Hello,

We rent out warehouse equipment and want a driverless pallet stacker: a small forklift that fetches, carries and stacks pallets by itself. Our trucks change customer every few months and get knocked about by people who don't own them. We would take 150 a year.

It must lift 1,400 kg at a 600 mm load centre until the top of the forks stands 1,600 mm above the floor. Laden, it should lift at 100 mm/s or more and cover the long runs at 1 m/s or more. A charge must last 5 hours, with driving half of the time and 20 full lifts an hour. It then charges itself, though it may stop up to 50 mm short of the charger beside the aisle, or beyond it. We keep a truck for ten years at 2,000 hours a year.

The pallets are 1,200 by 1,000 mm, open at the bottom and taken from the long side. Their openings are 100 mm high and run from 73 to 455 mm either side of the middle. A pallet may stand 40 mm off to one side.

The halls are dry and dusty, with smooth, level concrete. We can't lay anything in a customer's floor. People walk in the same aisles, so ISO 3691-4 applies. For doors, aisles and our vans' tail lifts, the truck may be 1,100 mm wide, 2,000 mm long, 2,300 mm high and 800 kg with its battery.

Whatever a person must read or reach should lie 0.8 to 1.3 m above the floor. If the truck stops in an aisle, warehouse staff must be able to move it and lower its load without tools.

You are a plate and welding shop, so please plan without press dies or injection moulds.

Kind regards

The designer's answer:

## What 1,400 kg asks of the truck

The load weighs 13.7 kN. Its centre lies 600 mm ahead of the free pallet flap, 673 mm ahead of the forks' root, and 751 mm ahead of the line on which the carriage is pulled up. The mast therefore holds 13.7 × 0.751 = 10.3 kN m. That is the case for mast, carriage and forks. The case for legs, wheels and drive is the same load carried low across the hall.

## Legs that go into the pallet

A counterbalanced truck is out. With the load 0.8 m ahead of its front wheels and its own centre 0.8 m behind them, it would have to weigh 1,400 kg before any margin, and 800 kg are allowed. Legs outside a pallet 1,200 mm wide would break the 1,100 mm width.

So each fork rides over a leg, and both enter the open-bottomed pallet. The height is shared out from the 100 mm opening. The lowered fork's top is at 85 mm, its 8 mm deck ends at 77, and the leg lies from 75 down to 30. An 80 mm polyurethane load roller rises into a window in the deck. The fork's two bars hang beside the 120 mm leg, which makes the blade 180 mm wide and 650 mm over both.

Each leg is solid S355 bar, 120 × 45 mm. A roller carries about 8 kN, 708 mm ahead of the mast's front face. That would be 140 MPa in the bare bar, and a 5 mm strap under the root brings it to about 116.

## One mast stage, one short ram

The upper mast roller stands 329 mm over the fork and keeps 22 mm of track above its centre, so the mast ends at 1,600 + 329 + 22 = 1,951 mm. That fits under 2,300 mm. A two-stage mast would be shorter when lowered, but needs a second set of channels and rollers, and the navigation lidar wants a high, fixed place anyway.

A ram that pushed the carriage directly would need 1,515 mm of stroke and would stand far above the height limit when out. Instead, a central 50 mm ram with 757.5 mm of stroke carries two sheaves, and leaf chains double its travel. It needs 2 × (13.7 + 1.3) = 30 kN with the carriage's estimated weight. At 165 bar it gives 32 kN. The pump's 6.8 L/min moves it at 58 mm/s and the forks at 115 mm/s.

Nothing guides the ram's head, so its rod is a solid 50 mm plunger. That buckles at about 203 kN, over five times the 37 at the relief valve; a 40 mm rod would stand only 83. Play of 0.2 mm over its 82 mm of bearing puts the head less than 3 mm off line, which adds some 8 MPa.

The mast rollers stand 294 mm apart, so the payload presses each on with 10.3 / 0.294 / 2 = 17.5 kN, and the forks' own weight makes it about 18. On a line 27.5 mm long that is some 740 MPa. The uprights are 120 × 45 × 15 mm rolled channel in 16MnCr5. With a yield strength of 450 MPa, such a track first yields at about 1.79 × 450 = 805 MPa. Rollers set further apart would ease this, but would raise mast and lidar by as much.

## Forks and carriage

At its root a fork carries 6.87 kN × 0.673 m = 4.6 kN m. Deck and bars alone would see 138 MPa. A 25 mm knee beside the inner bar brings that to 94, or 110 under a pallet 40 mm off centre, and carries the moment round the heel. Gussets lead the rest into the heel plate. Their feet run out in a radius and the weld toes are ground, since fatigue starts there.

A sprung flap across the heels tells the truck that the pallet is home, and welded stops behind it take the push.

## Drive and steering

One steered wheel of 230 mm stands on the centre line, with a sprung castor at each side. Rolling 2,086 kg takes about 2 % of its weight, 409 N, or 47 N m at the wheel. The bought drive unit gives 90 N m continuously and 270 for seconds. With some 3.4 kN on the tyre and a friction of 0.6, grip ends at 2 kN, so the tyre limits starting and braking.

Turning the 75 mm tyre on the spot takes about 0.6 × 3,400 × 0.075 / 4 = 38 N m. The steering gearmotor gives 0.64 N m through 40:1 and 5.6:1, rated at 120 N m after losses. A sealed slewing ring carries the unit, and two lugs meet a welded stop at ±95°.

## Finding the way among people

With nothing in the floor, a lidar at the top of the mast navigates. It needs no track to be laid when the truck changes site. A scanner in the skirt watches ahead, a pressure edge runs round the front, and each fork tip has a sensor. A safety controller allows full speed only hood first, with low forks and nearly straight steering. Forks first, or with forks raised, the truck creeps at 0.3 m/s.

## Power, cables and hose

The battery holds 25.6 V × 180 Ah = 4.6 kWh. Electronics take about 0.2 kW, driving half of the time 0.33, and 20 lifts an hour 0.22, so five hours use about 3.75 kWh. The charging poles are 150 mm long and lie one above the other, so a 15 mm brush finds them within ±67 mm.

Steering only bends the motor's leads, which lie in one free turn round the axis. The carriage's cable runs beside the chains over a pulley at a radius of 53 mm, held taut by a sprung slider. One hose joins pump and ram. A fan blows in through a dust filter.

## How it is made at 150 a year

Chassis, mast and carriage are laser-cut plate, sawn bar and channel, and bent sheet, welded in jigs and coated. Axles, sheaves and gears are turned or hobbed from heat-treated steel. The hood is vacuum-formed ABS, which needs a simple forming tool.

Gearbox, motors, ram, pump, rollers, castors, bearings, sensors and controllers are bought.

## Assembly and service

The welded frame gets its running gear first. The drive is built up on its own plate and lowered through the deck, held by six screws and two dowels. It comes out the same way, once the hood, the control plate, and the hose, pull cable and lead clamps over it are off. Then follow ram, carriage from above, mast stops, chains, mast fittings, battery and control plate. The hood goes on last and comes off with four screws.

A stopped truck is freed from one side wall. A hold-to-run button releases the brake, a pull lowers the forks, and a socket takes a driving pendant. With a flat battery, a small reserve battery inside the same wall feeds the button. Its 0.8 Ah hold the brake's 1.2 A for some 40 minutes when new, and it is changed every four years.

## Check against the brief

- Payload and lift height: met by calculation, 1,400 kg to 1,600 mm; to be tested at full load.
- Lift speed: met, 115 mm/s.
- Travel: met, 1.2 m/s laden of the 1.5 that the wheel's 125 rpm give, but only hood first on near-straight runs.
- Five hours: 3.75 of 4.6 kWh with a new battery; to be tested. Ten years take 4,000 charges, and below about 81 % of its capacity the battery falls short, so its maker must say when it has to be changed.
- Charger position: met, ±67 mm.
- Ten years: to be tested. Load roller bearings are estimated at 9,700 laden hours, against 10,000 of driving, part of it empty, and fork welds at 1.5 million lifts against 400,000, or 0.9 million if every pallet stood 40 mm off.
- Pallets: met, with 15 mm over the lowered forks and 47 mm beside the knees, which is 7 more than the 40 asked. Whether the truck's own steering error and a pallet standing askew stay within those 7 isn't shown; if trials say no, the knees must become thinner.
- Nothing in the floor: met.
- Dust: filtered; to be tested.
- Knocks: the skirt is 5 mm steel, but the ABS hood and the lidar's head, which stands above its steel band, still have to prove themselves in impact tests.
- ISO 3691-4: missed as specified, since neither the scanner nor the fork tip sensors have a PL d rating; the rest is to be tested. The scanner must give way to a safety scanner rated PL d, which may need a larger port.
- Size: met, 996 × 1,813 × 2,072 mm.
- Mass: met by estimate, 686 kg; to be weighed.
- Heights of controls: met, about 865 to 1,190 mm.
- Freeing without tools: met while the battery has charge, and with a flat one if the wheel stands straight, since the reserve battery then releases the brake; missed with a flat one and a turned wheel. Pushing the laden truck takes about 410 N, so two people. How to straighten a turned wheel without power has to be worked out.
- No press dies or injection moulds: met; the hood takes a vacuum-forming tool.

The weak spots come from my choices, and those of track and detection stay open. A shock of a quarter more load takes the mast track to about 830 MPa, just past first yield. The uprights therefore need at least 830 / 1.79 = 464 MPa, and more if a pallet off to one side loads one of them more, which has to be worked out. The load rollers stand only 470 mm apart, so high loads allow no more than creep. The flanks have no scanner, only the pressure edge, and that ends at the back of the body. People beside a turning truck could be hit, so each flank needs a PL d scanner too, placed within the 1,100 mm. Forks first, only the two tip sensors look out for a load 1,200 mm wide. That side needs PL d detection over the full width, from a place where a low load doesn't blind it. And the wide blades don't enter the 800 mm end of a Euro pallet.

Neither the PL d detection nor a way to straighten a dead truck's wheel is in the model below yet, and both hold up its release. Next:

1. Choose the PL d detection for front, flanks and fork side, and find its places.
2. Work out how to straighten the wheel by hand, and try freeing a dead truck.
3. Settle the mast track's yield strength with the mill.

design.py (build123d, millimetres) builds the pieces and their assembly, and ends with product, the parts list, where each made piece names the folder of its shop programs. Its other words: bodies: what moves as one, the first standing still; joins: how the copies of a body hold; joints: a tree, each at 0 in the pose drawn; stops: copies that meet at the end of a range; couples: gears, screws, belts and cables; rolls: how it runs on the floor; springs: their two ends; cables: drawn only; order: each copy with the way it comes from, and how far; show: about six seconds of the product at work; along: threaded on before the wire is fixed; carries: the load of its use; yearly: how many are made in a year; spec: the ratings, loads, sizes and flows of such a product; drives: what moves each axis; tools: tool points with their payload. Part 1 of 5:

FILE: design.py
"""Driverless pallet stacker, 1,400 kg: single-stage mast, forks over legs, one steered drive wheel.

x runs across the truck, the hood faces -y and the forks +y; y = 0 is the back of the hood.
"""
import functools
import math

from build123d import *


SIDES = (-1, 1)
CUT, KEEP = Mode.SUBTRACT, Mode.INTERSECT
UP = (Align.CENTER, Align.CENTER, Align.MIN)
PITCH = {3: 0.5, 4: 0.7, 5: 0.8, 6: 1, 8: 1.25, 10: 1.5, 16: 2}  # ISO metric coarse
CLEAR = {3: 3.4, 4: 4.5, 5: 5.5, 6: 6.6, 8: 9, 10: 11, 16: 17.5}  # ISO 273 medium


def sin(angle):
    return math.sin(math.radians(angle))


def cos(angle):
    return math.cos(math.radians(angle))


def tan(angle):
    return math.tan(math.radians(angle))


def grid(dx, dy, x=0, y=0):
    return [(x + i * dx / 2, y + j * dy / 2) for i in SIDES for j in SIDES]


def ring(pcd, count, start=0):
    return [(pcd / 2 * cos(start + 360 * k / count), pcd / 2 * sin(start + 360 * k / count)) for k in range(count)]


def both(*points):
    """Each point and its twin across the centre line."""
    return [(side * x, y) for side in SIDES for x, y in points]


# ---------------------------------------------------------------- plan of the body
HALF_WIDTH, NOSE_Y = 443, -460
BOW_R, BOW_ANGLE, CORNER_R = 1230, 18, 65
BOW_Y = NOSE_Y + BOW_R
DRAFT = 1  # sides and top lean in toward the nose, so that the hood leaves its tool
SEAM, WELD_GAP, LEAD_IN = 2, 0.2, 0.5

# ---------------------------------------------------------------- hood and control panel
HOOD_WALL, HOOD_TOP, KNEE_Y, SLOPE = 4, 1234, -144, 40
HOOD_EDGE_R, KNEE_R, HEM_R = 25, 45, 20
DESK = Plane((0, KNEE_Y, HOOD_TOP), x_dir=(1, 0, 0), z_dir=(0, -sin(SLOPE), cos(SLOPE)))
RECESS_W, RECESS_H, RECESS_S, RECESS_R, RECESS_STEP, RECESS_LEDGE = 470, 266, -180, 5, 7, 7
FRAME_T, FRAME_LAP, FRAME_THREAD = 16, 15, 10  # the recess's steps are a frame glued under the hood, since forming would round them
PANEL_W, PANEL_H, PANEL_T = RECESS_W + 2 * FRAME_LAP, RECESS_H + 2 * FRAME_LAP, 3
FRAME = DESK.location * Pos(0, RECESS_S, -HOOD_WALL)
PANEL = FRAME * Pos(0, 0, -FRAME_T - PANEL_T)
PANEL_SCREWS = [(x * (RECESS_W / 2 + 4), y * (RECESS_H / 2 + 4)) for x in (-1, 0, 1) for y in SIDES]
SCREEN_XY, BEZEL, GLASS, SCREEN_BACK = (-48, 10), (274, 196, 14), (212, 124), (240, 168, 30)
SCREEN_SCREWS = grid(257, 120)
BUTTON_X, KEY_S, BUTTON_S = 125, 65, (-1, -64)
BUTTON_HOLE = 22.3  # IEC 60947-5-1, 22 mm
LIGHT_Z, LIGHT_L, LIGHT_H, LIGHT_DEPTH = 315, 750, 24, 14
CHANNEL_W, CHANNEL_T, CHANNEL_ANGLE = 30, 2, 18  # the light's groove is a slot with a channel behind it
CHANNEL_SECTION = [(side * x, y) for side in SIDES for x, y in [(CHANNEL_W / 2, -CHANNEL_T), (CHANNEL_W / 2, LIGHT_DEPTH - HOOD_WALL),
                                                                (CHANNEL_W / 2 - CHANNEL_T, LIGHT_DEPTH - HOOD_WALL), (CHANNEL_W / 2 - CHANNEL_T, 0)][::side]]
STRIP_H, STRIP_T, STRIP_ANGLE, STRIP_LEAD_X, STRIP_LEAD_D = 12, 3, 17.5, -235, 8
BLOCK_L, BLOCK_W, BLOCK_T, BLOCK_HOLE, BLOCK_PIN, BLOCK_THREAD = 40, 24, 20, 16, 30, 14  # glued in a jig that holds the hood by its outside
BLOCK_TOP_X, BLOCK_SIDE_Z, BLOCK_FOOT_Y = 330, 1100, -270
HOOD_PLAY, HOOD_SCREW_HOLE = 3, 10  # the hood shrinks and warms otherwise than the steel, so it floats 2 mm on each screw
HOOD_TOP_FACE = Plane((0, KNEE_Y, HOOD_TOP), x_dir=(1, 0, 0), z_dir=(0, -sin(DRAFT), cos(DRAFT))).location
HOOD_PLUGS, HOOD_PLUG_D = [(-358, 25), (-316, 25)], 8

# ---------------------------------------------------------------- skirt, side walls and bumper
SKIRT_T, SKIRT_FOOT, SKIRT_TOP = 5, 45, 219
WALL_Y, WALL_TOP, WALL_R = -257, 1030, 45
TAIL_Y, TAIL_TOP, TAIL_HOLE = 33, 167, (8, 94, 6)
HEM_Z = SKIRT_TOP + SEAM
STOP_Y, STOP_Z, STOP_RING_T = -74, 968, 6
VENT_Y, VENT_Z, VENT_PITCH, VENT_H, VENT_SLOTS = -92, 790, 18.5, 7, (26, 52, 78, 100, 78, 52, 26)
VENT_SCREWS, VENT_FRAME, FILTER_T = grid(105, 105), (126, 110, 5), 4  # for a 120 mm fan and its filter
# The truck drives along its charger, so the poles lie one above the other, with a ramp at each end; a 15 mm brush finds them within +-67 mm
CHARGE_Y, CHARGE_Z, CHARGE_PLATE, CHARGE_POLE, CHARGE_POLE_PITCH = -140, 275, (220, 100, 14), (150, 25, 4), 40
CHARGE_STUD_U, CHARGE_STUD_PITCH, CHARGE_WINDOW = -50, 32, (60, 64)  # the plate draws out with its leads, which are bolted on outside
CHARGE_STUDS = [(CHARGE_STUD_U + side * CHARGE_STUD_PITCH / 2, side * CHARGE_POLE_PITCH / 2) for side in SIDES]
CHARGE_SCREWS, CHARGE_SCREW_SEAT = grid(184, 82), 3.5
# What gets a stopped truck out of the aisle is on the far wall, clear of the load, and needs no tool; y and z of each
SERVICE_YZ = {"Service socket": (-140, STOP_Z), "Release button": (-205, STOP_Z), "Lowering pull": (-222, 895)}
ISOLATOR_YZ, ISOLATOR_D, ISOLATOR_DEEP, ISOLATOR_FLANGE, ISOLATOR_SCREWS = (-150, 900), 52, 42, (72, 6), grid(54, 54)
ISOLATOR_STUDS = {"in": (-14, 0), "out": (14, 0)}
RESERVE_YZ, RESERVE_BOX, RESERVE_SCREWS, RESERVE_PLUG = (-208, 826), (80, 56, 38), grid(60, 68), (3, 0)  # it releases the brake when the battery is flat
BUMPER_Z, BUMPER_H, BUMPER_RAIL, BUMPER_OUT, BUMPER_END = 61, 38, 25, 55, 8  # the edge switches within 8 mm, and stands 27 ahead of the scanner
BUMPER_SIDE_Y, BUMPER_BOW_ANGLE = (-30, -290), 7  # screws from inside
SCANNER_Y, SCANNER_W, SCANNER_H = -455, 60, 86
SCANNER_SCREWS, SEAT_SCREWS = both((22, SCANNER_Y)), both((22, -408))
SEAT_T, SEAT_W, SEAT_BACK = 8, 66, -396
PORT_W, PORT_FOOT, PORT_TOP, PORT_R = 70, 88, 187, 3
PORT_HOLE_X, PORT_HOLE_Z, PORT_HOLE_D = 60, 143, 5

# ---------------------------------------------------------------- legs and load rollers
LEG_X, LEG_W, LEG_H, LEG_TOP, LEG_FROM, LEG_TO = 235, 120, 45, 75, -150, 808
STRAP_W, STRAP_T, STRAP_TO = 110, 5, 365
CHEEK_T, CHEEK_TIP, CHEEK_CHIN, CHEEK_KEEL = 15, 917, 35, (857, 16)
ROLLER_Y, ROLLER_D, ROLLER_W, AXLE_D = 875, 80, 86, 20
CHEEK_EYE_Z, CHEEK_EYE_D = 65, 6
SLOT_Y, SLOT_Z, SLOT_W, SLOT_H = 852, 51, 7, 32
AXLE_SCREW, AXLE_SCREW_L, AXLE_SCREW_SUNK, AXLE_GROOVE = 6, 20, 14, (17, 7)  # a set screw stands in the axle's groove
# Sealed double-row 3205: the rated load puts 3.9 kN on each, 27 % of its static rating, and L10 is 9,700 laden hours
ROLLER_BEARING, ROLLER_BEARING_SUNK, SEAT_GRIP = (25, 52, 20.6), 2, 0.02  # outer rings that turn sit tight, N7
SPACER_BORE, SPACER_D, ROLLER_PLAY, BEARING_PLAY = AXLE_D + 0.2, 33, 1.5, 0.2  # a flanged spacer in each bearing takes the side thrust from its inner ring to the cheek

# ---------------------------------------------------------------- chassis inside, all
BASE_T, BULKHEAD_T, WEB_T, DECK_T = 15, 8, 12, 12
BASE_TOP, DECK_TOP, BULKHEAD_TOP, BULKHEAD_R = LEG_TOP + BASE_T, 342, 1229, 22
OUTLET, OUTLETS = (100, 8), [(x, z) for x in (-180, -60, 60, 180) for z in (1184, 1204)]  # the fan's air leaves here, above the control gear
WEB_X, WEB_FROM, WEB_WINDOW = 181, -380, (130, 100, -110, 240)
FOOT_BAR_Y = 95
DECK_SETBACK = 25  # the hood's light groove passes the deck
DRIVE_Y, DRIVE_WELL_D, PINION_WELL_D = -235, 300, 70
DRIVE = Pos(0, DRIVE_Y)
CASTOR_X, CASTOR_Y, CASTOR_TOP, CASTOR_TRAIL, CASTOR_D, CASTOR_W, CASTOR_WELL_D = 325, -260, 179, 35, 100, 40, 184
CASTOR_BOLTS, CASTOR_FLANGE, CASTOR_PLATE_W = grid(80, 60), (100, 84, 6), 110
SHIM_T, SHIMS = 2, 3  # one comes out for each 2 mm that the drive tyre wears
CASTOR_HINGE, CASTOR_STOP, CASTOR_PIN_D = (68, 66), (30, 70), 8  # y from the swivel, height above the floor
CASTOR_SWING = [-5.5, 3]  # the wheel rises 10 mm and drops 5
CASTOR_SPRING_Y, CASTOR_SPRING_D, CASTOR_SEAT, CASTOR_CROWN = 36, 32, 58, 146  # 520 N on the wheel and 23 N more a mm, which leaves 3.4 kN on the drive tyre
GROMMET_HOLE, GLAND_THREAD, GLAND_L, BUSH_L, LIMIT_X = 40, (16, 1.5), 15, 12, -211
HOSE_X, HOSE_Z, HOSE_Y = -150, 667, 26
PASS_D, PASS_Z, DUCT_LANE = 20, 1195, 271
DECK_PASSES = {"front": (215, -372, 30), "strip": (-223, -378, PASS_D), "height": (128, -30, PASS_D)}
CHARGE_PASS_X, CHARGE_PASS_D = 416, 16

# ---------------------------------------------------------------- mast
MAST_X, MAST_Y, MAST_TOP = 280, 107, 1951
# 1,400 kg press each roller on with 18.2 kN, 294 mm apart: the upper one runs up to the mast's open end. That is 740 MPa on the track, and 830 with a quarter more for shocks.
RAIL_W, RAIL_H, RAIL_T = 120, 45, 15
RAIL_FRONT = MAST_Y - RAIL_W / 2
# A stop of flat bar on each front flange keeps the carriage in the mast, and lies clear ahead of the roller plate.
# Its screws lie 200 mm above the highest place where a roller presses on that flange
MAST_STOP_W, MAST_STOP_T, MAST_STOP_X, MAST_STOP_Z, MAST_STOP_H = 45, 10, 220, 1830, 50
MAST_STOP_Y = RAIL_FRONT - MAST_STOP_T
MAST_STOP_SCREWS, DRIVER_HOLE = [(30, side * 15) for side in SIDES], 12
MAST_STOP_HOLES = [(MAST_STOP_X + x, MAST_STOP_Z + MAST_STOP_H / 2 + z) for x, z in MAST_STOP_SCREWS]
BRACE_T, BRACE_TOP = 12, 1120
TIE_T, TIE_Y, TIE_FOOT, TIE_H = 10, -29, 1805, 107
TIE_PASS, TIE_PASS_D, ARM_LANE = (205, 1880), 30, -245
BAND_T, BAND_Y, BAND_R, BAND_SLOT, BAND_SLOT_Z = 3, -185, 40, (60, 27), 1888
SHELF_T, SHELF_TOP, SHELF_LIP, SHELF_LIP_W = 4, 1848, 43, 480
SHELF_BOLTS = [(x, 1826) for x in (-200, 0, 200)]
LIDAR_Y, LIDAR_Z, LIDAR_W, LIDAR_BACK, LIDAR_BODY_H, LIDAR_H = -123, SHELF_TOP + 2, 110, 41, 142, 222
LIDAR_SCREWS, LIDAR_FEET = grid(80, 80, 0, 80), both((35, -50))
LIDAR_PLATE_TOP, LIDAR_FOOT_Y = LIDAR_Z + LIDAR_BODY_H + 17, -39
LAMP_AT, LAMP_SCREWS, LAMP_PASS_D = (155, -105), grid(40, 40), 16
MAST_BOX_AT, BOX_SCREWS, BOX_SOCKETS = (-150, -100), both((48, 0)), (-27, -9, 9, 27)
MAST_BOX_SCREWS = [(MAST_BOX_AT[0], MAST_BOX_AT[1] + u) for u, _ in BOX_SCREWS]
DUCT_W, DUCT_D, DUCT_T, DUCT_FOOT, DUCT_TOP, DUCT_TAB_Z = 25, 30, 2, 1233, TIE_FOOT - 1, (1300, 1650)
ARM_W, ARM_H, ARM_T, ARM_L = 35, 25, 3, 120
ARM_AT = {-1: (100, 1900), 1: (131, 1709)}  # y of the rear end, z
DUCT_TAB, DUCT_TAB_Y, DUCT_SCREW_Y = (80, 25, 3), 22, 90  # tabs screw the duct to the web, between the tracks of the rollers, so that the flange stays whole
ARM_SCREWS, ARM_PASS, ARM_PASS_D, ARM_TANG, ARM_LOCK, ARM_KEYHOLE = (9, 32), 94, 12, 12, 7, 9.5
DUCT_Y = RAIL_FRONT - DUCT_D / 2
DUCT_PASS_Y, CHEEK_PASS = ARM_AT[1][0] - ARM_PASS - DUCT_Y, (ARM_AT[-1][0] - ARM_PASS, ARM_AT[-1][1] - TIE_FOOT)
SENSOR_L, SENSOR_GAP, SENSOR_THREAD = 90, 4, (12, 1)  # M12 x 1 inductive switches
LIMIT_Z = (455, 1895)  # the roller plate leaves the lower switch 30 mm before the forks land, and meets the upper one 45 mm before the top
TRAVEL_SWITCH_Z = 380  # the roller plate covers this safety switch only while the forks are under 390 mm

# ---------------------------------------------------------------- forks and carriage; heights from the fork's top
FORK_LOW, FORK_HIGH, FORK_TOP = 85, 1600, 275
CARRIAGE = Pos(0, 0, FORK_TOP)
# The blades are for ISO 6780 pallets of 1,200 x 1,000 with an open bottom, entered from the long side (openings from x = 73 to 455), and reach their last board.
# They are too wide for the 800 mm end of EUR 1.
FORK_W, FORK_T, BAR_H = 180, 8, 50
BAR_W, OUTER_BAR_W = 20, 25
FORK_TAPER, FORK_TIP, NOSE_ANGLE, NOSE_R = 1160, 1298, 16, 10
FORK_WINDOW, FORK_TIE_HOLE = (98, 140, 40), (924, 8)
TIP_THREAD, TIP_SUNK = (18, 1), 2
FORK_OUT, FORK_DEPTH = LEG_X + FORK_W / 2, FORK_T + BAR_H
HEEL_Y, HEEL_T, HEEL_TOP, HEEL_WINDOW = 192, 20, 194, (130, 70, 125)
FORK_ROOT = HEEL_Y + HEEL_T
HOOP_W, HOOP_T, HOOP_TOP, HOOP_R = 50, 10, 387, 40
LUG_X, LUG_T, LUG_L = LEG_X + LEG_W / 2 + 4, 8, 23
GUSSET_L, GUSSET_KNEE, GUSSET_H, RIB_Y = 30, 60, 180, 160  # they lead the forks' moment into the carriage
GUSSET_X, GUSSET_R, GUSSET_TOE, GUSSET_FOOT = (FORK_OUT - FORK_W, FORK_OUT - HOOP_T - BAR_W), 24, 2, 48  # the foot runs out in a radius, and its weld's toe is ground
KNEE_T, KNEE_L, KNEE_TAPER, KNEE_TIP, KNEE_BACK = 25, 410, 250, 14, 26  # an L of plate doubles each inner bar, which takes most of the moment, and carries it round the heel
WING_W, WING_D, WING_T, WING_FOOT, WING_TOP = 80, 60, 4, 10, 113
WING_FRONT = HEEL_Y + WING_D
PIVOT_Y, PIVOT_Z, PIVOT_D, PIVOT_T, PIVOT_L, PIVOT_H = 243, 124, 8, 12, 27, 22
FLAP_T, FLAP_R, FLAP_W = 2.5, 3, 2 * (FORK_OUT + WING_W)
FLAP_LINE = [(258, 136), (258, 112), (285, 47), (285, 10)]  # its face toward the carriage
FLAP_NOTCH = (3, 14)  # room beside and over the feet of gussets and knees
FLAP_STOP_X, FLAP_STOP_T = (25, 195), 10  # they take the pallet's push behind the pressed flap, and guard its switch
FLAP_STOP = [(0, 14), (40, 14), (48, 38), (45, 60), (0, 60)]
EAR_T, EAR_HOLE, EAR_X = 8, 8.2, FORK_OUT + WING_W - PIVOT_T - 1
SPRING_X, SPRING_Z, SPRING_D, SPRING_WIRE, SPRING_FREE, SPRING_COILS = FORK_OUT + WING_W / 2, 30, 12, 1, 118, 36  # a pallet presses the flap home with 25 N
SPRING_FITTED, SPRING_HOLE, GUIDE_L = FLAP_LINE[-1][0] - HEEL_Y - WING_T, 20, 50
FLAP_SWING = math.degrees(math.asin((FLAP_LINE[-1][0] - PIVOT_Y) / math.hypot(WING_FRONT - PIVOT_Y, PIVOT_Z - WING_FOOT))
                          - math.atan2(WING_FRONT - PIVOT_Y, PIVOT_Z - WING_FOOT))
FLAP_SENSOR_Z, FLAP_SENSOR_Y = 28, 254
MAST_ROLLER_D, MAST_ROLLER_W, STUB_D, STUB_L, STUB_REACH = 88.4, 30, 45, 13, 44  # combined roller 4.458, whose eccentric thrust roller sets the side play
TROLLEY_T, TROLLEY_FROM, TROLLEY_EDGE, TROLLEY_TOP = 20, 55, 340, 375  # roller plates, whose front edges the mast's switches read
TROLLEY_X = MAST_X - RAIL_T - STUB_REACH - TROLLEY_T
TRACK_PLAY = (RAIL_W - 2 * RAIL_T - MAST_ROLLER_D) / 2
TRACK_END, STOP_LUG = 22, (38, 40, 10)  # the track left over the upper roller at full lift; the lug that meets the mast's stop
STOP_LUG_X, STOP_LUG_ROOM = TROLLEY_X + TROLLEY_T, 5  # the room round the lug where it passes the ram's yoke
MAST_ROLLERS = [(MAST_Y - TRACK_PLAY, 35), (MAST_Y + TRACK_PLAY, MAST_TOP - TRACK_END - FORK_HIGH)]  # each on the flange that the load presses it to
CHAIN_BAR_Z, CHAIN_BAR_T, CHAIN_BAR_Y, CHAIN_EYE_R = 45, 20, 155, 22
TIP_LANE, TIP_PASS, TIP_PASS_D, FORK_CLIP_Y = (168, -12), (176, 175), 16, (330, 530, 730, 1080)  # the tip sensors' cables run between bar and leg
TOP_BAR_Z, TOP_BAR_T, WIRE_AT = 290, 12, (128, 103)
CARRIAGE_BOX_AT, TRUNK_PASS_Y, BOX_THREAD = (-125, 125), 176, 9

# ---------------------------------------------------------------- lift, all
# The rod is a plunger, stiff enough to stand without a guide at its head; its collar, whose oil grooves are not drawn, only guides it and ends the stroke
RAM_Y, RAM_D, RAM_BORE, ROD_D, RAM_TOP, SPIGOT_D = 85, 70, 58, 50, 960, 25
RAM_STROKE, RAM_OUT = (FORK_HIGH - FORK_LOW) / 2, (FORK_TOP - FORK_LOW) / 2  # the anchors are set so that the piston is home as the forks land on the legs
RAM_PORT_Z = 110
HEAD_W, HEAD_D, HEAD_H, HEAD_AXLE, HEAD_SOCKET = 84, 60, 110, 50, 20
HEAD_Z = 1030 + RAM_OUT
SHEAVE_Z, SHEAVE_AXLE_D = HEAD_Z + HEAD_AXLE, 30
SHEAVE_D, SHEAVE_TREAD, SHEAVE_W, SHEAVE_RIM, SHEAVE_LIP, SHEAVE_LIP_D = 100, 84, 32, 5, 3, 55
SHEAVE_BEARING, SHEAVE_SPACER = (30, 62, 23.8), 4  # 3206
SHEAVE_BEARING_X = HEAD_W / 2 + SHEAVE_SPACER
SHAFT_CLIP, BORE_CLIP = (28.6, 1.5, 1.6), (65, 2, 2.15)  # DIN 471 30 and DIN 472 62: groove, ring, groove width
CHAIN_T = 14  # leaf chain BL534
CHAIN_X, CHAIN_R = SHEAVE_BEARING_X - SHEAVE_LIP + SHEAVE_W / 2, (SHEAVE_TREAD + CHAIN_T) / 2
CABLE_D, CABLE_X, CABLE_R, CABLE_PASS = 7, -92, 53, (-38, 650)  # the carriage's cable runs beside the chains, over a pulley of 7.5 diameters' radius
# Its fixed end is gripped in a slider that a spring draws down with 26 to 42 N; the travel takes the chains' stretch and 3 % of wear, and a slack loop hangs below
SLIDER_TRAVEL, SLIDER_D, SLIDER_PLAY, SLIDER_BORE, SLIDER_GUIDE_D, SLIDER_HEAD, SLIDER_CLIP = [-10, 40], 16, 0.5, 10, 20, (28, 22), (15.2, 1, 1.1)  # DIN 471 16
TENSION_D, TENSION_WIRE, TENSION_COILS, TENSION_FREE, TENSION_FITTED = 25, 1.6, 16, 190, 100
PULLEY_D, PULLEY_W, PULLEY_GROOVE, PULLEY_HUB_D, PULLEY_PLAY = 115, 16, 8, 44, 0.2
KEEPER_T, KEEPER_R, KEEPER_FROM, KEEPER_TO, KEEPER_LEG = 3, 6, -103, 78, 25  # it stands 4 mm off the chains, which need 8 to climb a rim
KEEPER_SCREWS, KEEPER_THREAD = both((25, 0)), 12
YOKE_Z, YOKE_T, CLAMP_W, CLAMP_EAR, CLAMP_SCREW_X, CLAMP_GAP = 800, 20, 108, 18, 44, 1
ANCHOR_STUD, ANCHOR_H, ANCHOR_RISE, SPLIT_PIN_D, SPLIT_PIN_END = 85, 40, 40, 4, 5  # each anchor draws in 25 mm, which is 4 % of a chain for the two
HEIGHT_SCREWS, HEIGHT_THREAD = [(side * 18, side * 40) for side in SIDES], 12
PUMP_AT, PUMP_SCREWS, TANK_D = (-318, -190), grid(140, 140), 150
STOOL_T, STOOL_R, STOOL_W, STOOL_SPAN, STOOL_LEDGE, STOOL_FOOT, STOOL_H, MOUNT_H = 4, 5, 180, 200, 45, 36, 275, 20
STOOL_MOUNTS = grid(130, 244)

# ---------------------------------------------------------------- drive and steering, all
WHEEL_D, WHEEL_W, WHEEL_BOLTS = 230, 75, ring(84, 5, 90)
HELICAL_RATIO, BEVEL_RATIO, BEVEL_X = 4, 6, 75
GEARBOX_TOP, GEARBOX_SPIGOT, GEARBOX_BOLTS = 286, 170, ring(192, 8, 22.5)
MOTOR_TOP, BRAKE_TOP, ENCODER_TOP = 500, 540, 566
MOTOR_STUDS = [(68 * cos(a), 68 * sin(a)) for a in (290, 270, 250)]
MODULE, GEAR_TEETH, PINION_TEETH, BACKLASH, GEAR_W = 2.5, 112, 20, 0.12, 27
GEAR_RECESS_D, GEAR_RECESS, REGISTER = 212, 10, 2
SLEW_D, SLEW_RACE, SLEW_H, SLEW_STEP = 260, 215, 27, 6
SLEW_Z = GEARBOX_TOP + GEAR_W - REGISTER
SLEW_OUTER_BOLTS, SLEW_INNER_BOLTS = ring(238, 8), ring(192, 8)
STEER_ANGLE, STEER_CENTRES = 135, MODULE * (GEAR_TEETH + PINION_TEETH) / 2
STEER_AT = (STEER_CENTRES * cos(STEER_ANGLE), STEER_CENTRES * sin(STEER_ANGLE))
STEER_SCREWS, STEER_PILOT, STEER_SHAFT, KEY_W, KEYWAY_TO = ring(100, 4), 50, 20, 6, 12.8  # DIN 6885 key
ANGLE_TEETH, ANGLE_BEARING, ANGLE_SCREWS, ANGLE_FLANGE, ANGLE_TOP = 17, 45, ring(72, 3), (84, 6), 64  # the safety relay's own encoder reads the ring gear
ANGLE_CENTRES = MODULE * (GEAR_TEETH + ANGLE_TEETH) / 2
ANGLE_AT = (ANGLE_CENTRES * cos(ANGLE_BEARING), ANGLE_CENTRES * sin(ANGLE_BEARING))
STEER_LIMIT, STEER_STOP_W, STEER_STOP_T, STEER_STOP_TIP = 95, 30, 12, 113  # the controller steers to 90 degrees; 5 further a lug meets the stop
STEER_LUG_R, STEER_LUG_D, STEER_LUG_THREAD = 125, 16, 14  # the lugs are the heads of two M10 screws
STEER_LUG_ANGLE = 180 - STEER_LIMIT - math.degrees(math.asin((STEER_STOP_W + STEER_LUG_D) / 2 / STEER_LUG_R))
STEER_LUGS = [(STEER_LUG_R * cos(STEER_LUG_ANGLE), side * STEER_LUG_R * sin(STEER_LUG_ANGLE)) for side in SIDES]
DRIVE_PLATE, DRIVE_PLATE_T, DRIVE_PLATE_BORE = (370, 356, 5), 12, 172  # width, length, offset
DRIVE_PLATE_TOP = DECK_TOP + DRIVE_PLATE_T
DRIVE_BOLTS, DRIVE_DOWELS, DOWEL_HOLE = both((166, -155), (166, 0), (166, 160)), both((166, -80)), 8.1
# The motor's leads lie side by side in one free turn round the steering axis, between a clamp on the motor and one on the loop arm.
# Steering only bends them, to radii of 63 to 109 mm, and nothing reaches their lugs and plugs.
LOOP_R, LOOP_Z, LOOP_RISE, LOOP_ARM_T, LOOP_ARM_FOOT = 80, 580, 85, 4, 54
LOOP_LEADS = {"u": (-20, 8), "v": (-10.5, 8), "w": (-1, 8), "brake": (7, 5), "encoder": (14, 5), "speed": (21, 5)}  # height in the clamp, diameter
GRIP_W, LOOP_GRIP_L, LOOP_GRIP_SCREWS = 20, 76, both((31, 0))
LOOP_X, LOOP_ARM_Z, MOTOR_POST_W, MOTOR_POST_SCREWS, MOTOR_POST_THREAD = LOOP_R + GRIP_W / 2, LOOP_Z + LOOP_RISE, 44, [(68, side * 12) for side in SIDES], 10
LOOP_ARM_SCREWS = [(56, LOOP_ARM_Z + side * 24) for side in SIDES]

# ---------------------------------------------------------------- battery and control gear, all
BATTERY_AT, BATTERY = (297, -190), (210, 300, 360)  # its top lies under the fan, and 120 mm under the electrical plate
TRAY_T, TRAY_H, TRAY_PLAY, TRAY_SCREW, TRAY_SCREWS = 4, 45, 0.5, 5, grid(150, 220)
HOLD_W, HOLD_H, HOLD_T, HOLD_L, ROD_L, HOLD_RODS = 40, 20, 3, 360, 395, [(0, side * 168) for side in SIDES]
PLATE_W, PLATE_H, PLATE_T, PLATE_Z = 760, 340, 8, 1000  # it lies flat on the bulkhead, which takes its heat
PLATE_SCREWS, PLATE_PINS = both((368, -60), (368, 158), (110, 158)) + [(-235, -158), (175, -158)], both((368, 110))
PLATE = Plane.XZ.offset(BULKHEAD_T + PLATE_T).location * Pos(0, PLATE_Z)
FLANGE_T, SOCKET_H = 3, 10
RELAY_ROWS = [("left stop", "carriage", "board", "desk stop", "lower desk stop", "right stop"),
              ("can", "valve in", "reset", "bumper", "scanner", "pendant"),
              ("travel height", "supply", "valve out", "steering off", "angle", "mirror 2", "mirror 1"),
              ("brake in", "brake out", "speed", "traction off", "coil 2", "coil 1")]
RELAY_SOCKETS = {name: (22 * (k - (len(row) - 1) / 2), 39 - 26 * line) for line, row in enumerate(RELAY_ROWS) for k, name in enumerate(row)}
# name: place on the plate, size, sockets and power studs on its front
GEAR = {
    "Traction controller": ((50, -75), (180, 130, 55), {"can": (-70, 40), "encoder": (-35, 40), "brake": (0, 40), "torque off": (35, 40), "battery": (70, 40), "key": (-45, 22)},
                            {"u": (-70, -40), "v": (-48, -40), "w": (-26, -40), "minus": (20, -40), "plus": (65, -40), "pump minus": (20, 0), "pump plus": (65, 8),
                             "steering minus": (-20, 2), "steering plus": (-70, -14), "control minus": (-70, 12)}),
    "Steering driver": ((-140, -75), (110, 130, 40), {"can in": (-30, 45), "torque off": (0, 50), "can out": (30, 40), "plus": (30, -15), "minus": (30, 12), "motor": (15, -45), "encoder": (-25, -45)}, {}),
    "Converter": ((-285, -55), (130, 90, 40), {"plus": (-15, -20), "plus out": (15, -20), "minus": (45, -30), "release": (45, 0),
                                               "computer": (-45, 25), "relay": (-15, 25), "board": (15, 25), "router": (45, 25)}, {}),
    "Contactor": ((273, -85), (64, 90, 55), {"coil": (18, 28), "mirror": (-18, 28)}, {"out": (-18, -30), "in": (18, -30)}),
    "Steering fuse": ((-62, -75), (30, 70, 25), {}, {"in": (0, 22), "out": (0, -22)}),
    "Main fuse": ((340, -75), (44, 120, 30), {"key": (0, 48)}, {"in": (0, -40), "out": (0, 28)}),
    "Computer": ((-255, 85), (190, 110, 55), {"supply": (-75, -35), "can": (70, -35), "board": (70, -10), "relay": (70, 15), "router": (70, 40), "height": (20, -35), "speaker": (-75, 20)}, {}),
    "Safety relay": ((166, 85), (150, 110, 55), RELAY_SOCKETS, {}),
    "Router": ((300, 75), (100, 90, 35), {"supply": (-30, -28), "computer": (-30, 4), "screen": (0, 28), "lidar": (30, 4), "scanner": (30, -28)}, {}),
}
# Every lead that runs down from the plate, or across to the hood, is gripped in a clamp rail under it: x and diameter of each
LOOM = {"valve": (-218, 4), "travel height": (-202, 5), "limit": (-192, 4), "steering encoder": (-165, 5), "steering motor": (-125, 7),
        "strip": (-96, 4), "key out": (-80, 4), "carriage": (-55, 7), "u": (-20, 8), "v": (2, 8), "w": (24, 8), "encoder": (46, 5), "screen": (60, 5), "speed": (74, 5), "brake": (88, 5),
        "reset": (102, 4), "angle": (114, 5), "height": (128, 5), "desk stop": (142, 5), "lower desk stop": (156, 5), "key in": (170, 4),
        "bumper": (184, 5), "scanner stop": (198, 5), "scanner": (212, 5)}
LOOM_Z, LOOM_L, LOOM_POST_L, LOOM_POSTS = 812, 490, 100, [(x, 0) for x in (-236, -37, 236)]
LOOM_Y = -BULKHEAD_T - LOOM_POST_L - GRIP_W / 2
CONTACTOR_PITCH, BUS_PITCH, BUS_W, BUS_T, STUD_THREAD = 88, 52, 20, 3, 12  # a second contactor stands in series with the first; copper bars join them and the controller
BUS_STUDS = {"Contactor": ("out", "in"), "Traction controller": ("plus",)}
BUS_HOLES = [(0, 0), (-BUS_PITCH, 0)]
BOARD_AT, BOARD, BOARD_SCREWS, STANDOFF_H, BOARD_PLUG_H = (0, 85), (160, 100, 1.6), grid(150, 90) + [(0, -45), (0, 45)], 10, 7
BOARD_PLUGS = {"supply": (-56, -40), "can": (-20, -40), "pump": (18, -40), "strip": (42, -40), "fan": (57, -40), "carriage": (-54, 40), "limit": (-18, 40), "mast": (20, 40)}


def gear_screws(name):
    """The flange holes of a control unit, about its own middle."""
    w, h, _ = GEAR[name][1]
    return [(0, side * (h / 2 + 6)) for side in SIDES] if w < 90 else grid(w - 20, h + 12)


def wall_x(y, inset=0):
    return HALF_WIDTH - inset / cos(DRAFT) + y * tan(DRAFT)


def on_wall(side, y, z, inset=0):
    """A place on a side wall: z points outward and y up."""
    out = Vector(side * cos(DRAFT), -sin(DRAFT), 0)
    return Plane(Vector(side * wall_x(y), y, z) - out * inset, x_dir=Vector(0, 0, 1).cross(out), z_dir=out).location


def on_bow(angle, z, inset=0):
    """A place on the bowed front, so many degrees off the centre line: z points outward and y up."""
    out = Vector(sin(angle), -cos(angle), 0)
    return Plane(Vector(0, BOW_Y, z) + out * (BOW_R - inset), x_dir=Vector(0, 0, 1).cross(out), z_dir=out).location


BUMPER_SCREWS = [place for side in SIDES for place in (*(on_wall(side, y, BUMPER_Z) for y in BUMPER_SIDE_Y), on_bow(side * BUMPER_BOW_ANGLE, BUMPER_Z))]
CHARGE, ISOLATOR = on_wall(1, CHARGE_Y, CHARGE_Z), on_wall(1, *ISOLATOR_YZ)
SERVICE_AT = {name: on_wall(1, *yz) for name, yz in SERVICE_YZ.items()}
BUMPER_LEAD, BUMPER_LEAD_D, BUMPER_RISER = on_bow(10, BUMPER_Z), 10, (206, -400)
STRIP_LEAD = on_bow(math.degrees(math.asin(STRIP_LEAD_X / BOW_R)), LIGHT_Z, LIGHT_DEPTH)
PORT_HOLES = [on_bow(side * math.degrees(math.asin(PORT_HOLE_X / BOW_R)), PORT_HOLE_Z) for side in SIDES]
FLIP = Rot(180, 0, 0)
ALONG_X = {side: Rot(0, side * 90, 0) for side in SIDES}  # turns z toward -x or +x
ALONG_Y = {side: Rot(-side * 90, 0, 0) for side in SIDES}  # turns z toward -y or +y


def block_place(side, y, z):
    """A hood block on a side wall: its x runs toward the nose, its y outward."""
    return Plane((side * wall_x(y, HOOD_WALL), y, z), x_dir=(0, -1, 0), z_dir=(0, 0, side)).location


TOP_BLOCK_Z = HOOD_TOP + (-BULKHEAD_T - KNEE_Y) * tan(DRAFT) - HOOD_WALL / cos(DRAFT)
BACK_BLOCKS = [place for side in SIDES for place in (Plane((side * BLOCK_TOP_X, -BULKHEAD_T, TOP_BLOCK_Z), x_dir=(0, -1, 0), z_dir=(-1, 0, 0)).location,
                                                    block_place(side, -BULKHEAD_T, BLOCK_SIDE_Z))]
FOOT_BLOCKS = [block_place(side, BLOCK_FOOT_Y, DECK_TOP + BLOCK_T / 2) for side in SIDES]
HOOD_SCREWS = [(p.X, p.Z) for p in ((place * Pos(0, -BLOCK_HOLE)).position for place in BACK_BLOCKS)]
HOOD_PINS = [(p.X, p.Y) for p in ((place * Pos(BLOCK_PIN, -BLOCK_HOLE)).position for place in FOOT_BLOCKS)]
BULKHEAD_PASSES = [(HOSE_X, HOSE_Z - 3), (DUCT_LANE, PASS_Z), CABLE_PASS, (WIRE_AT[0], 130)]
BULKHEAD_SENSORS = [(LIMIT_X, z) for z in (LIMIT_Z[0], TRAVEL_SWITCH_Z)]


def moved(points, by):
    return [(x + by[0], y + by[1]) for x, y in points]


# ================================================================ features, added to the part that is being built
def slab(x0, x1, y0, y1, z0, z1, r=0, mode=Mode.ADD):
    """A block between limits; r rounds its upright edges."""
    with BuildSketch(Plane.XY.offset(z0)) as outline:
        with Locations(((x0 + x1) / 2, (y0 + y1) / 2)):
            RectangleRounded(x1 - x0, y1 - y0, r) if r else Rectangle(x1 - x0, y1 - y0)
    extrude(outline.sketch, z1 - z0, mode=mode)


def boss(d, z0, z1, points=((0, 0),), at=Location(), mode=Mode.ADD):
    """Round bosses, or with mode=CUT holes, along the z of a place."""
    with Locations(*[at * Pos(x, y, z0) for x, y in points]):
        Cylinder(d / 2, z1 - z0, align=UP, mode=mode)


def holes(d, z0, z1, points=((0, 0),), at=Location()):
    boss(d, z0, z1, points, at, CUT)


def turned(profile, at=Location(), mode=Mode.ADD):
    """A profile of (radius, z), revolved about the z of a place."""
    frame = Plane(at)
    with BuildSketch(Plane(frame.origin, x_dir=frame.x_dir, z_dir=-frame.y_dir)) as section:
        Polygon(*profile, align=None)
    revolve(section.sketch, Axis(frame.origin, frame.z_dir), mode=mode)


def lead_in(d, places):
    """Chamfers the mouth of a fitted bore that goes down from each place."""
    for place in places:
        turned([(0, 0), (d / 2 + LEAD_IN, 0), (d / 2 - 1, -LEAD_IN - 1), (0, -LEAD_IN - 1)], place, CUT)


def mouths(length, points=((0, 0),), at=Location()):
    """Both ends of bores that run from z = 0 to length."""
    return [at * Pos(x, y, z) * turn for x, y in points for z, turn in ((length, Location()), (0, FLIP))]


def pilot_depth(size, depth, pitch=None):
    return depth + 3 * (pitch or PITCH[size])


def blind_tap(size, depth, places, pitch=None):
    """Blind tapped holes, down from each place, with the tap drill's run-out and point."""
    core, deep = (size - (pitch or PITCH[size])) / 2, pilot_depth(size, depth, pitch)
    for place in places:
        turned([(0, 0), (size / 2, 0), (size / 2, -depth), (core, -depth), (core, -deep), (0, -deep - core / tan(59))], place, CUT)


def round_off(sketch, radius, *corners):
    """Rounds the corners of a sketch that lie nearest to the given points."""
    fillet([sketch.vertices().sort_by_distance((*corner, 0))[0] for corner in corners], radius)


def folded(line, thickness, radius):
    """The section of a bent sheet that lies left of a line of corners; radius is the inside one."""
    points = [Vector(*p) for p in line]
    ways = [(b - a).normalized() for a, b in zip(points, points[1:])]
    lefts = [Vector(-w.Y, w.X) for w in ways]
    far = [p + (a + b) * (thickness / (1 + a.dot(b))) for p, a, b in zip(points, lefts[:1] + lefts, lefts + lefts[-1:])]
    with BuildSketch(mode=Mode.PRIVATE) as section:
        Polygon(*[(p.X, p.Y) for p in points + far[::-1]], align=None)
        for k in range(1, len(points) - 1):
            inner, outer = (far[k], points[k]) if ways[k - 1].cross(ways[k]).Z > 0 else (points[k], far[k])
            round_off(section, radius, (inner.X, inner.Y))
            round_off(section, radius + thickness, (outer.X, outer.Y))
    return section.sketch


def plan(inset, back):
    """The body's outline seen from above, so far inside its skin, back to y = back."""
    apex = BOW_Y - (BOW_R - inset) / cos(BOW_ANGLE)
    x = wall_x(apex, inset) / (1 - tan(BOW_ANGLE) * tan(DRAFT))
    corner = (x, apex + x * tan(BOW_ANGLE))
    with BuildSketch(mode=Mode.PRIVATE) as outline:
        Polygon((0, apex), corner, (wall_x(back, inset), back), (-wall_x(back, inset), back), (-x, corner[1]), align=None)
        round_off(outline, BOW_R - inset, (0, apex))
        round_off(outline, CORNER_R - inset, *both(corner))
    return outline.sketch


def involute_wheel(teeth):
    """The outline of a spur wheel, 20 degrees, with a tooth on +x."""
    pitch = MODULE * teeth / 2
    base, tip, root = pitch * cos(20), pitch + MODULE, pitch - 1.25 * MODULE

    def flank(r):
        roll = math.acos(base / max(r, base))
        return math.degrees((math.pi * MODULE / 2 - BACKLASH) / (2 * pitch) + tan(20) - math.radians(20) - math.tan(roll) + roll)

    def at(r, angle):
        return (r * cos(angle), r * sin(angle))

    start = max(base, root)
    radii, step, edges = (start, (start + tip) / 2, tip), 360 / teeth, []
    for k in range(teeth):
        for side in SIDES:
            edges.append(Edge.make_three_point_arc(*[at(r, k * step + side * flank(r)) for r in radii]))
            if start > root:
                edges.append(Edge.make_line(*[at(r, k * step + side * flank(r)) for r in (root, start)]))
        edges.append(Edge.make_three_point_arc(*[at(tip, k * step + side * flank(tip)) for side in (-1, 0, 1)]))
        edges.append(Edge.make_three_point_arc(at(root, k * step + flank(root)), at(root, (k + 0.5) * step), at(root, (k + 1) * step - flank(root))))
    return Face(Wire(edges))


# ================================================================ hood
@functools.cache
def hood_body(inset, back, foot):
    """The hood as a solid, so far inside its skin."""
    with BuildPart() as body:
        extrude(Plane.XY.offset(foot) * plan(inset, back), HOOD_TOP, dir=(0, 0, 1))
        with BuildSketch(Plane.YZ) as side:
            Polygon((200, 0), (200, HOOD_TOP + (200 - KNEE_Y) * tan(DRAFT)), (KNEE_Y, HOOD_TOP), (-600, HOOD_TOP - (600 + KNEE_Y) * tan(SLOPE)), (-600, 0), align=None)
            round_off(side, KNEE_R, (KNEE_Y, HOOD_TOP))
            if inset:
                offset(amount=-inset)
        extrude(amount=2 * HALF_WIDTH, both=True, mode=KEEP)
        rim = [e for e in body.edges() if e.bounding_box().min.Z > VENT_Z and not (e.geom_type == GeomType.LINE and abs(e.center().X) < 1)]
        fillet(rim, HOOD_EDGE_R - inset)
    return body.part


def side_wall(gap):
    """Skirt and side wall seen from the side, grown by gap."""
    front, top, hem = WALL_Y - gap, WALL_TOP + gap, SKIRT_TOP + gap
    with BuildSketch(mode=Mode.PRIVATE) as outline:
        Polygon((-600, SKIRT_FOOT), (TAIL_Y, SKIRT_FOOT), (TAIL_Y, TAIL_TOP), (gap, TAIL_TOP), (gap, top), (front, top), (front, hem), (-600, hem), align=None)
        round_off(outline, WALL_R + gap, (front, top))
        round_off(outline, HEM_R + SEAM - gap, (front, hem))
    return outline.sketch


def rounded(w, h, r=RECESS_R):
    with BuildSketch(mode=Mode.PRIVATE) as outline:
        RectangleRounded(w, h, r)
    return outline.sketch


def light_slot():
    with BuildSketch(mode=Mode.PRIVATE) as outline:
        with Locations((0, LIGHT_Z)):
            SlotOverall(LIGHT_L, LIGHT_H)
    return outline.sketch


def make_hood():
    with BuildPart() as part:
        add(hood_body(0, 0, HEM_Z - 10))
        add(hood_body(HOOD_WALL, 10, HEM_Z - 20), mode=CUT)
        extrude(Plane.YZ * side_wall(SEAM), 2 * HALF_WIDTH, both=True, mode=CUT)
        extrude(FRAME * rounded(RECESS_W, RECESS_H), 2 * HOOD_WALL, both=True, mode=CUT)
        extrude(Plane.XZ * light_slot(), -2 * NOSE_Y, mode=CUT)
        holes(HOOD_PLUG_D, -2 * HOOD_WALL, 1, HOOD_PLUGS, HOOD_TOP_FACE)
    return part.part


def make_hood_plug():
    """Hollow, with a barb that snaps in under the hood."""
    r, barb = HOOD_PLUG_D / 2, -HOOD_WALL - 0.6
    with BuildPart() as part:
        turned([(0, 0), (r - 1.2, 0), (r - 1.2, -9), (r - 0.5, -9), (r + 0.4, barb), (r - 0.1, barb), (r - 0.1, 0), (r + 2, 0), (r + 2, 1), (r, 2.2), (0, 2.6)])
    return part.part


def make_panel_frame():
    """z = 0 is the face that is glued to the hood."""
    with BuildPart() as part:
        extrude(rounded(PANEL_W, PANEL_H), -FRAME_T)
        extrude(rounded(RECESS_W, RECESS_H), -RECESS_STEP, mode=CUT)
        extrude(rounded(RECESS_W - 2 * RECESS_LEDGE, RECESS_H - 2 * RECESS_LEDGE), -FRAME_T, mode=CUT)
        blind_tap(4, FRAME_THREAD, [Pos(x, y, -FRAME_T) * FLIP for x, y in PANEL_SCREWS])
    return part.part


def along_bow(section, angle):
    """Sweeps a section, drawn with x up and y outward from the floor of the light's groove, along the bow."""
    end = Plane(on_bow(angle, LIGHT_Z, LIGHT_DEPTH))
    revolve(Plane(end.origin, x_dir=end.y_dir, z_dir=end.x_dir) * section, Axis((0, BOW_Y, 0), (0, 0, -1)), 2 * angle)


def make_light_channel():
    with BuildPart() as part:
        with BuildSketch(mode=Mode.PRIVATE) as section:
            Polygon(*CHANNEL_SECTION, align=None)
        along_bow(section.sketch, CHANNEL_ANGLE)
        holes(STRIP_LEAD_D, -2 * CHANNEL_T, 1, at=STRIP_LEAD)
    return part.part


def make_hood_block():
    with BuildPart() as part:
        with BuildSketch():
            Polygon((0, 0), (0, -BLOCK_W), (BLOCK_L, -BLOCK_W), (BLOCK_L, -BLOCK_L * tan(DRAFT)), align=None)
        extrude(amount=BLOCK_T / 2, both=True)
        holes(CLEAR[8], -BLOCK_T, BLOCK_T, [(BLOCK_PIN, -BLOCK_HOLE)])
        blind_tap(6, BLOCK_THREAD, [Pos(0, -BLOCK_HOLE) * ALONG_X[-1]])
    return part.part


def make_control_panel():
    with BuildPart() as part:
        extrude(rounded(PANEL_W, PANEL_H), PANEL_T)
        extrude(Pos(*SCREEN_XY) * rounded(SCREEN_BACK[0] + 1, SCREEN_BACK[1] + 1, 3), PANEL_T, mode=CUT)
        holes(BUTTON_HOLE, 0, PANEL_T, [(BUTTON_X, s) for s in (KEY_S, *BUTTON_S)])
        holes(CLEAR[4], 0, PANEL_T, moved(SCREEN_SCREWS, SCREEN_XY) + PANEL_SCREWS)
    return part.part


def make_screen():
    w, h, t = BEZEL
    with BuildPart() as part:
        slab(-w / 2, w / 2, -h / 2, h / 2, 0, t, 6)
        chamfer(part.edges().group_by(Axis.Z)[-1], 1.5)
        slab(-GLASS[0] / 2, GLASS[0] / 2, -GLASS[1] / 2, GLASS[1] / 2, t - 4, t, mode=CUT)
        w, h, t = SCREEN_BACK
        slab(-w / 2, w / 2, -h / 2, h / 2, -t, 0, 4)
        boss(14, -t - SOCKET_H, -t, [(80, -40)])
        holes(4, 0, 9, SCREEN_SCREWS)
    return part.part


def make_screen_glass():
    with BuildPart() as part:
        Box(GLASS[0] - 2, GLASS[1] - 2, 2, align=UP)
    return part.part


def button_stem():
    """M22 neck, contact block and plug of a panel switch."""
    turned([(0, 0), (11, 0), (11, -20), (10, -20), (10, -44), (6, -44), (6, -52), (0, -52)])

def make_button_body():
    with BuildPart() as part:
        turned([(0, 0), (15, 0), (15, 17), (13.5, 19), (9, 19), (9, 10), (0, 10)])
        button_stem()
    return part.part


def make_button_head():
    with BuildPart() as part:
        turned([(0, 10), (9, 10), (9, 22), (19, 27), (19, 35), (16, 38), (8, 39.5), (0, 40)])
    return part.part


def make_key_switch():
    with BuildPart() as part:
        turned([(0, 0), (15, 0), (15, 7), (12, 12), (0, 12)])
        button_stem()
        slab(-4, 4, -1, 1, 12, 26)
        with BuildSketch(Plane.XZ):
            with Locations((0, 36)):
                RectangleRounded(16, 24, 6)
                Circle(2.5, mode=CUT)
        extrude(amount=2, both=True)
    return part.part


def make_light_strip():
    with BuildPart() as part:
        with BuildSketch(mode=Mode.PRIVATE) as section:
            Rectangle(STRIP_H, STRIP_T, align=(Align.CENTER, Align.MIN))
        along_bow(section.sketch, STRIP_ANGLE)
    return part.part


# ================================================================ chassis
def make_skirt():
    with BuildPart() as part:
        with BuildSketch():
            add(plan(0, TAIL_Y + 10))
            add(plan(SKIRT_T, TAIL_Y + 20), mode=CUT)
        extrude(amount=WALL_TOP + 10)
        extrude(Plane.YZ * side_wall(0), 2 * HALF_WIDTH, both=True, mode=KEEP)
        with BuildSketch(on_bow(0, (PORT_FOOT + PORT_TOP) / 2)):
            RectangleRounded(PORT_W, PORT_TOP - PORT_FOOT, PORT_R)
        extrude(amount=2 * SKIRT_T, both=True, mode=CUT)
        for side in SIDES:
            with BuildSketch(on_wall(side, VENT_Y, VENT_Z)):
                for k, length in enumerate(VENT_SLOTS):
                    with Locations((0, (k - len(VENT_SLOTS) // 2) * VENT_PITCH)):
                        SlotOverall(length, VENT_H)
            extrude(amount=2 * SKIRT_T, both=True, mode=CUT)
            holes(BUTTON_HOLE, -2 * SKIRT_T, 1, at=on_wall(side, STOP_Y, STOP_Z))
            holes(TAIL_HOLE[2], -2 * SKIRT_T, 1, at=on_wall(side, *TAIL_HOLE[:2]))
        for place in BUMPER_SCREWS:
            holes(CLEAR[5], -2 * SKIRT_T, 1, at=place)
        for place in PORT_HOLES:
            holes(PORT_HOLE_D, -2 * SKIRT_T, 1, at=place)
        extrude(CHARGE * Pos(CHARGE_STUD_U, 0) * rounded(*CHARGE_WINDOW), 2 * SKIRT_T, both=True, mode=CUT)
        holes(5, -2 * SKIRT_T, 1, CHARGE_SCREWS, CHARGE)
        for place in SERVICE_AT.values():
            holes(BUTTON_HOLE, -2 * SKIRT_T, 1, at=place)
        holes(ISOLATOR_D + 1, -2 * SKIRT_T, 1, at=ISOLATOR)
        holes(5, -2 * SKIRT_T, 1, ISOLATOR_SCREWS, ISOLATOR)
        holes(5, -2 * SKIRT_T, 1, RESERVE_SCREWS, RESERVE_AT)
        holes(BUMPER_LEAD_D, -2 * SKIRT_T, 1, at=BUMPER_LEAD)
    return part.part


@functools.cache
def bumper_body():
    """Rail and edge as one solid, not yet hollow."""
    with BuildPart() as body:
        with BuildSketch(Plane.XY.offset(BUMPER_Z - BUMPER_H / 2)):
            add(plan(-BUMPER_OUT, BUMPER_END))
        extrude(amount=BUMPER_H)
        fillet(body.edges(), 17)
    return body.part


def make_bumper():
    with BuildPart() as part:
        add(bumper_body())
        extrude(plan(-BUMPER_RAIL, BUMPER_END + 10), SKIRT_TOP, dir=(0, 0, 1), mode=CUT)
    return part.part


def make_bumper_rail():
    with BuildPart() as part:
        add(bumper_body())
        extrude(plan(-BUMPER_RAIL, BUMPER_END + 10), SKIRT_TOP, dir=(0, 0, 1), mode=KEEP)
        extrude(plan(0, BUMPER_END + 20), SKIRT_TOP, dir=(0, 0, 1), mode=CUT)
        for place in BUMPER_SCREWS:
            holes(5, -1, 10, at=place)
    return part.part


def make_leg():
    with BuildPart() as part:
        slab(-LEG_W / 2, LEG_W / 2, LEG_FROM, LEG_TO, -LEG_H, 0)
    return part.part


def make_leg_strap():
    """It doubles the leg under the mast, where the leg is bent most."""
    with BuildPart() as part:
        slab(-STRAP_W / 2, STRAP_W / 2, 0, STRAP_TO, -STRAP_T, 0)
    return part.part


def make_foot_bar():
    with BuildPart() as part:
        slab(-LEG_X + LEG_W / 2, LEG_X - LEG_W / 2, -LEG_W / 2, LEG_W / 2, -LEG_H, 0)
        holes(SPIGOT_D, -LEG_H, 0, [(0, RAM_Y - FOOT_BAR_Y)])
        lead_in(SPIGOT_D, [Pos(0, RAM_Y - FOOT_BAR_Y)])
        blind_tap(5, HEIGHT_THREAD, [Pos(x, y - FOOT_BAR_Y) for x, y in moved(HEIGHT_SCREWS, WIRE_AT)])
    return part.part


def make_inner_cheek():
    """About the axle; x runs toward the leg's tip and y up."""
    outline = [(LEG_TO, LEG_TOP), (LEG_TO, LEG_TOP - LEG_H), CHEEK_KEEL, (CHEEK_TIP, CHEEK_CHIN), (CHEEK_TIP, LEG_TOP)]
    with BuildPart() as part:
        with BuildSketch():
            Polygon(*moved(outline, (-ROLLER_Y, -ROLLER_D / 2)), align=None)
        extrude(amount=CHEEK_T)
        holes(AXLE_D, 0, CHEEK_T)
        lead_in(AXLE_D, mouths(CHEEK_T))
        holes(CHEEK_EYE_D, 0, CHEEK_T, [(0, CHEEK_EYE_Z - ROLLER_D / 2)])
    return part.part


AXLE_SCREW_SEAT = Pos(CHEEK_TIP - ROLLER_Y, 0, CHEEK_T / 2) * ALONG_X[1]


def make_outer_cheek():
    with BuildPart() as part:
        add(make_inner_cheek())
        with BuildSketch():
            with Locations((SLOT_Y - ROLLER_Y, SLOT_Z - ROLLER_D / 2)):
                SlotOverall(SLOT_H, SLOT_W, rotation=90)
        extrude(amount=CHEEK_T, mode=CUT)
        holes(AXLE_SCREW, ROLLER_Y - CHEEK_TIP, 0, at=AXLE_SCREW_SEAT)
        holes(CLEAR[AXLE_SCREW], -AXLE_SCREW_SUNK, 0, at=AXLE_SCREW_SEAT)
    return part.part


ROLLER_AXLE_PROFILE = [(AXLE_D / 2 - 1, 0), (AXLE_D / 2 - 0.015, 1), (AXLE_D / 2 - 0.015, LEG_W - 1), (AXLE_D / 2 - 1, LEG_W)]
AXLE_GROOVE_Z = LEG_W - (CHEEK_T + AXLE_GROOVE[1]) / 2


def make_roller_axle():
    with BuildPart() as part:
        turned([(0, 0), *ROLLER_AXLE_PROFILE, (0, LEG_W)])
        floor, width = AXLE_GROOVE
        turned([(floor / 2, 0), (AXLE_D, 0), (AXLE_D, width), (floor / 2, width)], Pos(0, 0, AXLE_GROOVE_Z), CUT)
    return part.part


ROLLER_SEAT = ROLLER_BEARING_SUNK + ROLLER_BEARING[2]
SPACER_HALF, SPACER_SHOULDER = (LEG_W - ROLLER_PLAY) / 2 - CHEEK_T, (ROLLER_W + BEARING_PLAY) / 2 - ROLLER_BEARING_SUNK
SPACER_SEAT = ROLLER_BEARING[0] - 0.02  # g6: the inner rings stand still


def make_roller_spacer():
    """z = 0 is the middle of the roller, where it meets its twin."""
    bore, seat, flange = SPACER_BORE / 2, SPACER_SEAT / 2, SPACER_D / 2
    with BuildPart() as part:
        turned([(bore, LEAD_IN), (bore + LEAD_IN, 0), (seat - LEAD_IN, 0), (seat, LEAD_IN), (seat, SPACER_SHOULDER), (flange, SPACER_SHOULDER),
                (flange, SPACER_HALF - LEAD_IN), (flange - LEAD_IN, SPACER_HALF), (bore + LEAD_IN, SPACER_HALF), (bore, SPACER_HALF - LEAD_IN)])
    return part.part


def make_load_roller():
    r, w, seat, deep = ROLLER_D / 2, ROLLER_W / 2, (ROLLER_BEARING[1] - SEAT_GRIP) / 2, ROLLER_SEAT
    with BuildPart() as part:
        turned([(seat, -w), (r - 2, -w), (r, 2 - w), (r, w - 2), (r - 2, w), (seat, w), (seat, w - deep), (seat - 3, w - deep), (seat - 3, deep - w), (seat, deep - w)])
    return part.part


def make_base_plate():
    with BuildPart() as part:
        extrude(plan(SKIRT_T + WELD_GAP, 0), BASE_T, dir=(0, 0, 1))
        holes(DRIVE_WELL_D, 0, BASE_T, [(0, DRIVE_Y)])
        holes(CASTOR_WELL_D, 0, BASE_T, both((CASTOR_X, CASTOR_Y)))
        holes(PASS_D, 0, BASE_T, [BUMPER_RISER])
        holes(CLEAR[5], 0, BASE_T, SEAT_SCREWS)
    return part.part


def make_bulkhead():
    half, inside = wall_x(-BULKHEAD_T, SKIRT_T), wall_x(-BULKHEAD_T, HOOD_WALL + HOOD_PLAY)
    right = [(half, BASE_TOP), (half, WALL_TOP - 10), (inside, WALL_TOP), (inside, BULKHEAD_TOP)]
    with BuildPart() as part:
        with BuildSketch() as outline:
            Polygon(*right, *[(-x, z) for x, z in right[::-1]], align=None)
            round_off(outline, BULKHEAD_R, *both(right[-1]))
            with Locations(*OUTLETS):
                SlotOverall(*OUTLET, mode=CUT)
        extrude(amount=BULKHEAD_T)
        holes(GROMMET_HOLE, 0, BULKHEAD_T, BULKHEAD_PASSES)
        holes(HOOD_SCREW_HOLE, 0, BULKHEAD_T, HOOD_SCREWS)
        holes(6, 0, BULKHEAD_T, moved(PLATE_SCREWS, (0, PLATE_Z)) + LOOP_ARM_SCREWS + moved(LOOM_POSTS, (0, LOOM_Z)))
        holes(8, 0, BULKHEAD_T, moved(PLATE_PINS, (0, PLATE_Z)))
        holes(SENSOR_THREAD[0], 0, BULKHEAD_T, BULKHEAD_SENSORS)
    return part.part


def make_web():
    w, h, y, z = WEB_WINDOW
    with BuildPart() as part:
        slab(WEB_FROM, -BULKHEAD_T, BASE_TOP, DECK_TOP - DECK_T, 0, WEB_T)
        slab(y - w / 2, y + w / 2, z - h / 2, z + h / 2, 0, WEB_T, 25, CUT)
    return part.part


def make_steering_stop():
    """About the steering axis; it stands out from the left web, under the ring gear."""
    with BuildPart() as part:
        slab(-WEB_X, -STEER_STOP_TIP, -STEER_STOP_W / 2, STEER_STOP_W / 2, 0, STEER_STOP_T)
    return part.part


def make_castor_plate():
    """About the swivel; x points outward."""
    w, inner = CASTOR_PLATE_W / 2, WEB_X + WEB_T - CASTOR_X
    with BuildPart() as part:
        with BuildSketch():
            Polygon((inner, w), (inner, -w), *[(wall_x(CASTOR_Y + y, SKIRT_T) - CASTOR_X, y) for y in (-w, w)], align=None)
        extrude(amount=DECK_T)
        holes(8, 0, DECK_T, CASTOR_BOLTS)
    return part.part
